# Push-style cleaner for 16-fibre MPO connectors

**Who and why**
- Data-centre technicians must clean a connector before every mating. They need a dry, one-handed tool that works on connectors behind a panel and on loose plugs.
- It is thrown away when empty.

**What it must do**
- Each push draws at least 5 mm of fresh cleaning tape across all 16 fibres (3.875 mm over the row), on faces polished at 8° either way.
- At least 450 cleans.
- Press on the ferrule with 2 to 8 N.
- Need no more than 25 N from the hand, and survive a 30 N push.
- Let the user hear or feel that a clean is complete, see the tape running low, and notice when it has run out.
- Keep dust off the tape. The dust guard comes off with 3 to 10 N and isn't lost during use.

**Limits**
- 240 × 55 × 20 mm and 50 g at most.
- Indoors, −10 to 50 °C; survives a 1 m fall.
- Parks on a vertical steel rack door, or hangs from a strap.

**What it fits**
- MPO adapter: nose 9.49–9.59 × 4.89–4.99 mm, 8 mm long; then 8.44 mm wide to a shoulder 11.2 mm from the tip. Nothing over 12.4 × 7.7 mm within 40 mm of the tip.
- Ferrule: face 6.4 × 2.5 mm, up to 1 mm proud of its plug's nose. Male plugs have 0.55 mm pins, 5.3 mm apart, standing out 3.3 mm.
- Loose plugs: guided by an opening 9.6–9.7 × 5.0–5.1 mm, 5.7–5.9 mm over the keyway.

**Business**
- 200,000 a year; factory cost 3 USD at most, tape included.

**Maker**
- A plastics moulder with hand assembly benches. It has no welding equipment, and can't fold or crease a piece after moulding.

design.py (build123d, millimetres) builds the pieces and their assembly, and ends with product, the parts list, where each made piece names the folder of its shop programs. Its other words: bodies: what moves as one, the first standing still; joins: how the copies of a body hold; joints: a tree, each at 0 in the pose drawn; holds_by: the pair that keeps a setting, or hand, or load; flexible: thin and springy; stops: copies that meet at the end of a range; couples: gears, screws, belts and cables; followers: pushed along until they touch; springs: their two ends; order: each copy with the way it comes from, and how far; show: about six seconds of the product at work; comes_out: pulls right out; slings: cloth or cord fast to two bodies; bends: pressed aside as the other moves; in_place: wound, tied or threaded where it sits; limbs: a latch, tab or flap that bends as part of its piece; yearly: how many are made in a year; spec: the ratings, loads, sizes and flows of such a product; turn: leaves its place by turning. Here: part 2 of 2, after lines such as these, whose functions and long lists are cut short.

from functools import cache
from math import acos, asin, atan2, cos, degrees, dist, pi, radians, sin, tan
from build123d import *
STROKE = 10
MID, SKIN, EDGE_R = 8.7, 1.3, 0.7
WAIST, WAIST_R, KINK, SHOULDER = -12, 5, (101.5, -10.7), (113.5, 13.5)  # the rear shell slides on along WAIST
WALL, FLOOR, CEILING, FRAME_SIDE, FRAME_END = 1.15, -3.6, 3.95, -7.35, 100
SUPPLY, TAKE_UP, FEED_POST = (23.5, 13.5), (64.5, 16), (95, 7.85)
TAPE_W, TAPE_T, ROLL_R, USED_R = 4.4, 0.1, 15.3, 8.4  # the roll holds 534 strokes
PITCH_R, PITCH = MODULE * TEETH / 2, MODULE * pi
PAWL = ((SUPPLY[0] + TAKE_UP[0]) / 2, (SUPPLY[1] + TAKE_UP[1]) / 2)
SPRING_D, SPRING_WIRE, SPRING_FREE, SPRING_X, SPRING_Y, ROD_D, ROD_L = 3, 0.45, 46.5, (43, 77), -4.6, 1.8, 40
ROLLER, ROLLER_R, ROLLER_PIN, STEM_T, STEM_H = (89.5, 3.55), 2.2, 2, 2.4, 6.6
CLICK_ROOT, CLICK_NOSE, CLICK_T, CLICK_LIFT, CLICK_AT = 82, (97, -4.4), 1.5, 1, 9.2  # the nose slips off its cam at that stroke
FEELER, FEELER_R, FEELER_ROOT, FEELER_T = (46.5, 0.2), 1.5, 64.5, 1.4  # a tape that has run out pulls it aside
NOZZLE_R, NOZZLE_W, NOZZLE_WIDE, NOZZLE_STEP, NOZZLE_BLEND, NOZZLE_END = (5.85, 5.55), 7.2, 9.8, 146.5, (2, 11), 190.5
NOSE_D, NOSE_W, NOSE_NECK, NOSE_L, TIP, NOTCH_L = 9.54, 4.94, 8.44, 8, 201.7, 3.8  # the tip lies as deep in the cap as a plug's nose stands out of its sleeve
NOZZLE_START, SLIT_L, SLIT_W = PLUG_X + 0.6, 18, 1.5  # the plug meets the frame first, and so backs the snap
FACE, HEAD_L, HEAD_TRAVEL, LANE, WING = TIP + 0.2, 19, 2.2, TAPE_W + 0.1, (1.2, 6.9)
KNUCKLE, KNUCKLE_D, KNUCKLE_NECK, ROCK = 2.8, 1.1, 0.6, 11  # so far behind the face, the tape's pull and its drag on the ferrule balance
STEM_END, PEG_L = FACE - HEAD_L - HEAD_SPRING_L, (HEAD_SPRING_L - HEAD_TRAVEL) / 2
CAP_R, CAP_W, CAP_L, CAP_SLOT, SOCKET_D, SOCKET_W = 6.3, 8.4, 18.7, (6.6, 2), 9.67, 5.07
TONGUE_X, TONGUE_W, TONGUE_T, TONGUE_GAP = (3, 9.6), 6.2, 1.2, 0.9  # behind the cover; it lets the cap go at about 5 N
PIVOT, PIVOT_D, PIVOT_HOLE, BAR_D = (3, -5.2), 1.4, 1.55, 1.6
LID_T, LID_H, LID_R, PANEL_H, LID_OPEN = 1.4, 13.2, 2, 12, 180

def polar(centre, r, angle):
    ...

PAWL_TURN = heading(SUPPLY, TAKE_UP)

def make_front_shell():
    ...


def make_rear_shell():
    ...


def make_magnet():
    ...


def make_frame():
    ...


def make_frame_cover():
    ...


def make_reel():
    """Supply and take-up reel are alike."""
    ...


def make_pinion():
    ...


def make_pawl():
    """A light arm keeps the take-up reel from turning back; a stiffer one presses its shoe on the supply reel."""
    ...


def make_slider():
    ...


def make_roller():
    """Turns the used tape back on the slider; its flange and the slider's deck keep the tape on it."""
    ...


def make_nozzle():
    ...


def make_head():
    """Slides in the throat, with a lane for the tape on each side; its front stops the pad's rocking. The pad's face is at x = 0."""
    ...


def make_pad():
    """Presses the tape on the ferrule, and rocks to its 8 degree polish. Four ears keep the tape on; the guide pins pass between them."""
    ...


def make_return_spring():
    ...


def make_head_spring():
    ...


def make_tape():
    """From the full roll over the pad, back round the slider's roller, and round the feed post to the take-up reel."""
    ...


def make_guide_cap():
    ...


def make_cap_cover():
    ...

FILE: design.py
if __name__ == "__main__":
    tool, along = Pos(0, 0, MID), Rot(Y=90)
    reel = make_reel()
    assembly = Compound(children=[
        tool * make_front_shell(),  # Front shell-1
        tool * make_rear_shell(),  # Rear shell-1
        tool * make_magnet(),  # Magnet-1
        tool * make_frame(),  # Frame-1
        tool * make_frame_cover(),  # Frame cover-1
        tool * Pos(*SUPPLY) * Rot(Z=PAWL_TURN) * reel,  # Reel-1
        tool * Pos(*TAKE_UP) * Rot(Z=PAWL_TURN) * reel,  # Reel-2
        tool * Pos(*TAKE_UP) * make_pinion(),  # Pinion-1
        tool * Pos(*PAWL) * Rot(Z=PAWL_TURN) * make_pawl(),  # Pawl-1
        tool * make_slider(),  # Slider-1
        tool * Pos(*ROLLER) * make_roller(),  # Roller-1
        tool * Pos(SPRING_X[0], SPRING_Y) * along * make_return_spring(),  # Return spring-1
        tool * make_nozzle(),  # Nozzle-1
        tool * Pos(FACE) * make_head(),  # Head-1
        tool * Pos(FACE) * make_pad(),  # Pad-1
        tool * Pos(STEM_END) * along * make_head_spring(),  # Head spring-1
        tool * make_tape(),  # Tape-1
        tool * Pos(NOZZLE_END) * make_guide_cap(),  # Guide cap-1
        tool * Pos(NOZZLE_END) * make_cap_cover(),  # Cap cover-1
    ])

BLUE, UP, AHEAD, HINGE = "#1474f0 plastic", [0, 0, 1], [1, 0, 0], [NOZZLE_END + PIVOT[0], PIVOT[1], MID]
TURN = degrees(STROKE / PITCH_R)  # of the pinion in a stroke
WIND, PAY, SPIN = [degrees(STROKE / r) for r in (USED_R, ROLL_R, ROLLER_R)]  # of the two reels and the roller, for one stroke of tape
ON_FERRULE = FACE + TAPE_T - TIP + 1  # the head gives so far to a ferrule that stands 1 out of its plug
product = {
    "name": "MPO push-type connector cleaner",
    "yearly": 200000,
    "pieces": {
        "Front shell": {"folder": "front_shell", "material": "ABS", "finish": BLUE},
        "Rear shell": {"folder": "rear_shell", "material": "ABS", "finish": BLUE},
        "Magnet": {"bought": "self-adhesive flexible NdFeB magnet disc 36 x 0.4", "finish": "dark grey plastic", "material": "bonded NdFeB", "grams": 1.8},
        "Frame": {"folder": "frame", "material": "ABS", "finish": "clear"},  # the clear pieces of ABS are MABS
        "Frame cover": {"folder": "frame_cover", "material": "ABS", "finish": "clear"},
        "Reel": {"folder": "reel", "material": "ABS", "finish": "clear"},
        "Pinion": {"folder": "pinion", "material": "acetal (POM)", "finish": "white plastic", "flexible": True},  # only its three arms flex
        "Pawl": {"folder": "pawl", "material": "acetal (POM)", "finish": "white plastic", "flexible": True},  # two leaf springs on a hub
        "Slider": {"folder": "slider", "material": "acetal (POM)", "finish": "white plastic"},
        "Roller": {"folder": "roller", "material": "ABS", "finish": "clear"},
        "Return spring": {"folder": "return_spring", "material": "spring steel", "finish": "steel"},
        "Nozzle": {"folder": "nozzle", "material": "ABS", "finish": "black plastic"},
        "Head": {"folder": "head", "material": "acetal (POM)", "finish": "black plastic"},
        "Pad": {"folder": "pad", "material": "acetal (POM)", "finish": "black plastic"},
        "Head spring": {"folder": "head_spring", "material": "stainless steel 304", "finish": "stainless steel"},
        "Tape": {"bought": "woven microfibre cleaning tape 4.4 x 0.1, 5.9 m, with self-adhesive ends", "finish": "white fabric", "material": "fabric", "grams": 2},
        "Guide cap": {"folder": "guide_cap", "material": "PP", "finish": "clear"},
        "Cap cover": {"folder": "cap_cover", "material": "PP", "finish": "clear", "flexible": True},
    },
    "bodies": {"grip": ["Frame-1"], "nozzle": ["Slider-1", "Nozzle-1"], "head": ["Head-1"], "pad": ["Pad-1"], "roller": ["Roller-1"], "pinion": ["Pinion-1"],
               "supply reel": ["Reel-1"], "take-up reel": ["Reel-2"], "cap": ["Guide cap-1"], "cover": ["Cap cover-1"]},
    "joins": [["Frame cover-1", "Frame-1", "press"], ["Pawl-1", "Frame-1", "press"],  # both on crush ribs
              ["Nozzle-1", "Slider-1", "snap"], ["Front shell-1", "Frame cover-1", "snap"], ["Front shell-1", "Frame-1", "snap"],
              ["Rear shell-1", "Frame cover-1", "snap"], ["Rear shell-1", "Frame-1", "snap"], ["Magnet-1", "Front shell-1", "glue"]],
    "joints": [
        {"name": "push", "type": "slide", "on": "grip", "moves": "nozzle", "at": [NOZZLE_START, 0, MID], "axis": [-1, 0, 0], "range": [0, STROKE]},
        {"name": "head", "type": "slide", "on": "nozzle", "moves": "head", "at": [FACE, 0, MID], "axis": [-1, 0, 0], "range": [0, HEAD_TRAVEL]},
        {"name": "rock", "type": "hinge", "on": "head", "moves": "pad", "at": [FACE - KNUCKLE, 0, MID], "axis": UP, "range": [-ROCK, ROCK], "holds_by": "load"},
        {"name": "roller", "type": "hinge", "on": "nozzle", "moves": "roller", "at": [*ROLLER, MID], "axis": [0, 0, -1]},
        {"name": "pinion", "type": "hinge", "on": "grip", "moves": "pinion", "at": [*TAKE_UP, MID], "axis": UP},
        # The take-up reel runs on the frame's axle, beside the pinion; the stop arm lets it turn the winding way only
        {"name": "slip", "type": "hinge", "on": "pinion", "moves": "take-up reel", "at": [*TAKE_UP, MID], "axis": UP, "holds_by": ["Pinion-1", "Reel-2"]},
        {"name": "pay out", "type": "hinge", "on": "grip", "moves": "supply reel", "at": [*SUPPLY, MID], "axis": UP, "holds_by": ["Pawl-1", "Reel-1"]},
        {"name": "cap", "type": "slide", "on": "nozzle", "moves": "cap", "at": [NOZZLE_END, 0, MID], "axis": AHEAD, "range": [0, 20], "comes_out": True,
         "holds_by": ["Guide cap-1", "Nozzle-1"]},
        {"name": "cover", "type": "hinge", "on": "cap", "moves": "cover", "at": HINGE, "axis": [0, 0, -1], "range": [0, LID_OPEN],
         "holds_by": ["Cap cover-1", "Guide cap-1"]}],
    "stops": [{"joint": "push", "at": 0, "between": ["Slider-1", "Frame-1"]}, {"joint": "push", "at": STROKE, "between": ["Slider-1", "Frame-1"]},
              {"joint": "head", "at": 0, "between": ["Head-1", "Nozzle-1"]}, {"joint": "head", "at": HEAD_TRAVEL, "between": ["Head-1", "Slider-1"]},
              *[{"joint": "rock", "at": at, "between": ["Pad-1", "Head-1"]} for at in (-ROCK, ROCK)]],
    "couples": [{"follows": "pinion", "drive": "push", "ratio": -TURN / STROKE, "between": ["Pinion-1", "Slider-1"]}],
    "limbs": [
        # On its way back the click's nose passes the cam's other side
        {"name": "click", "of": "Slider-1", "box": [[CLICK_ROOT + 1, FRAME_SIDE, 0], [FRAME_END, CLICK_NOSE[1] + CLICK_T, CEILING]],
         "at": [CLICK_ROOT + 1, CLICK_NOSE[1], MID], "axis": UP, "range": [0, 4.6]},
        {"name": "feeler", "of": "Slider-1", "box": [[FEELER[0] - 2, FEELER[1] - 2, FLOOR], [FEELER_ROOT - 1, FEELER[1] + FEELER_R + 1, CEILING]],
         "at": [FEELER_ROOT - 1, FEELER[1] + FEELER_R - FEELER_T / 2, MID], "axis": [0, 0, -1], "range": [0, 5]},
        {"name": "stop arm", "of": "Pawl-1", "box": [[1.5, -13, -4], [11, -2.8, -1]], "at": [PAWL[0] + 1.5, PAWL[1] - 2.8, MID], "axis": [0, 0, -1], "range": [0, 5]},
        {"name": "tongue", "of": "Guide cap-1", "box": [[TONGUE_X[0] - 0.2, -CAP_W / 2, -TONGUE_W / 2 - 0.2], [TONGUE_X[1] - 0.1, 0, TONGUE_W / 2 + 0.2]],
         "at": [NOZZLE_END + TONGUE_X[1], -(NOSE_W + TONGUE_T) / 2, MID], "axis": UP, "range": [0, 4]}],
    "followers": [{"joint": arm, "between": [arm, on], "toward": -1} for arm, on in (("click", "Frame-1"), ("stop arm", "Reel-2"), ("tongue", "Nozzle-1"))],
    "bends": [["Pinion-1", "Reel-2"], ["Pawl-1", "Reel-1"], ["Cap cover-1", "Guide cap-1"]],
    "slings": [["Tape-1", "grip", "nozzle"]],  # its ends are stuck to the hubs of the grip's two reels, and it runs over the nozzle's pad and roller
    "springs": [{"copy": "Return spring-1", "from": ["grip", [SPRING_X[0], SPRING_Y, MID]], "to": ["nozzle", [SPRING_X[1], SPRING_Y, MID]]},
                {"copy": "Head spring-1", "from": ["nozzle", [STEM_END, 0, MID]], "to": ["head", [FACE - HEAD_L, 0, MID]]}],
    # The supply reel goes in with its roll wound on. The return spring is squeezed on the slider's rod, and the tape's free end is threaded under the deck
    "order": [{"put": ["Frame-1"]}, {"put": ["Reel-1", "Reel-2"], "from": UP, "travel": 15}, {"put": ["Pawl-1"], "from": UP, "travel": 15},
              {"put": ["Pinion-1"], "from": UP, "travel": 15},
              {"group": "slider", "steps": [{"put": ["Slider-1"]}, {"put": ["Head spring-1"], "from": AHEAD, "travel": 15}, {"put": ["Head-1"], "from": AHEAD, "travel": 15},
                                            {"put": ["Pad-1"], "from": UP, "travel": 10}, {"put": ["Roller-1"], "from": [0, 0, -1], "travel": 10},
                                            {"put": ["Return spring-1"], "from": [-1, 0, 0], "travel": 45}]},
              {"put": ["@slider"], "from": UP, "travel": 15}, {"put": ["Tape-1"], "in_place": "threaded"},
              {"put": ["Frame cover-1"], "from": UP, "travel": 15}, {"put": ["Nozzle-1"], "from": AHEAD, "travel": 95},
              {"put": ["Front shell-1"], "from": AHEAD, "travel": 185}, {"put": ["Rear shell-1"], "from": [*polar((0, 0), -1, WAIST), 0], "travel": 65},
              {"put": ["Magnet-1"], "from": [0, 0, -1], "travel": 10},
              {"group": "cap", "steps": [{"put": ["Guide cap-1"]},
                                         {"put": ["Cap cover-1"], "turn": {"at": HINGE, "axis": [0, 0, -1], "angle": 90}, "from": [0, -1, 0], "travel": 15}]},
              {"put": ["@cap"], "from": AHEAD, "travel": 20}],
    "show": [{"move": {"cover": LID_OPEN}, "seconds": 0.9}, {"move": {"head": ON_FERRULE, "rock": 8}, "seconds": 0.2},
             {"move": {"push": STROKE, "slip": TURN, "roller": SPIN}, "seconds": 0.7},
             {"move": {"push": 0, "slip": WIND, "pay out": PAY}, "seconds": 0.5}, {"move": {"head": 0, "rock": 0, "cover": 0}, "seconds": 0.8},
             {"move": {"cap": 20}, "seconds": 0.7}, {"move": {"head": ON_FERRULE, "rock": -8}, "seconds": 0.2},
             {"move": {"push": STROKE, "slip": WIND + TURN, "roller": 2 * SPIN}, "seconds": 0.7},
             {"move": {"push": 0, "slip": 2 * WIND, "pay out": 2 * PAY}, "seconds": 0.5}, {"move": {"head": 0, "rock": 0, "cap": 0}, "seconds": 0.8}],
    "spec": {"size": [210, 47, 17], "grams": 44, "use": "handheld", "celsius": [-10, 50], "drop_mm": 1000,
             "mates": [["Nozzle-1", "MPO plug"], ["Guide cap-1", "MPO adapter"]],  # the nose and its opening only, with no sleeve or latches
             "work": [{"drive": "push", "by": "hand", "out": "pinion", "travel": TURN}],  # the work itself is 7 to 9 of tape drawn over the ferrule
             "loads": [{"joint": "push", "newtons": 30}]},
}
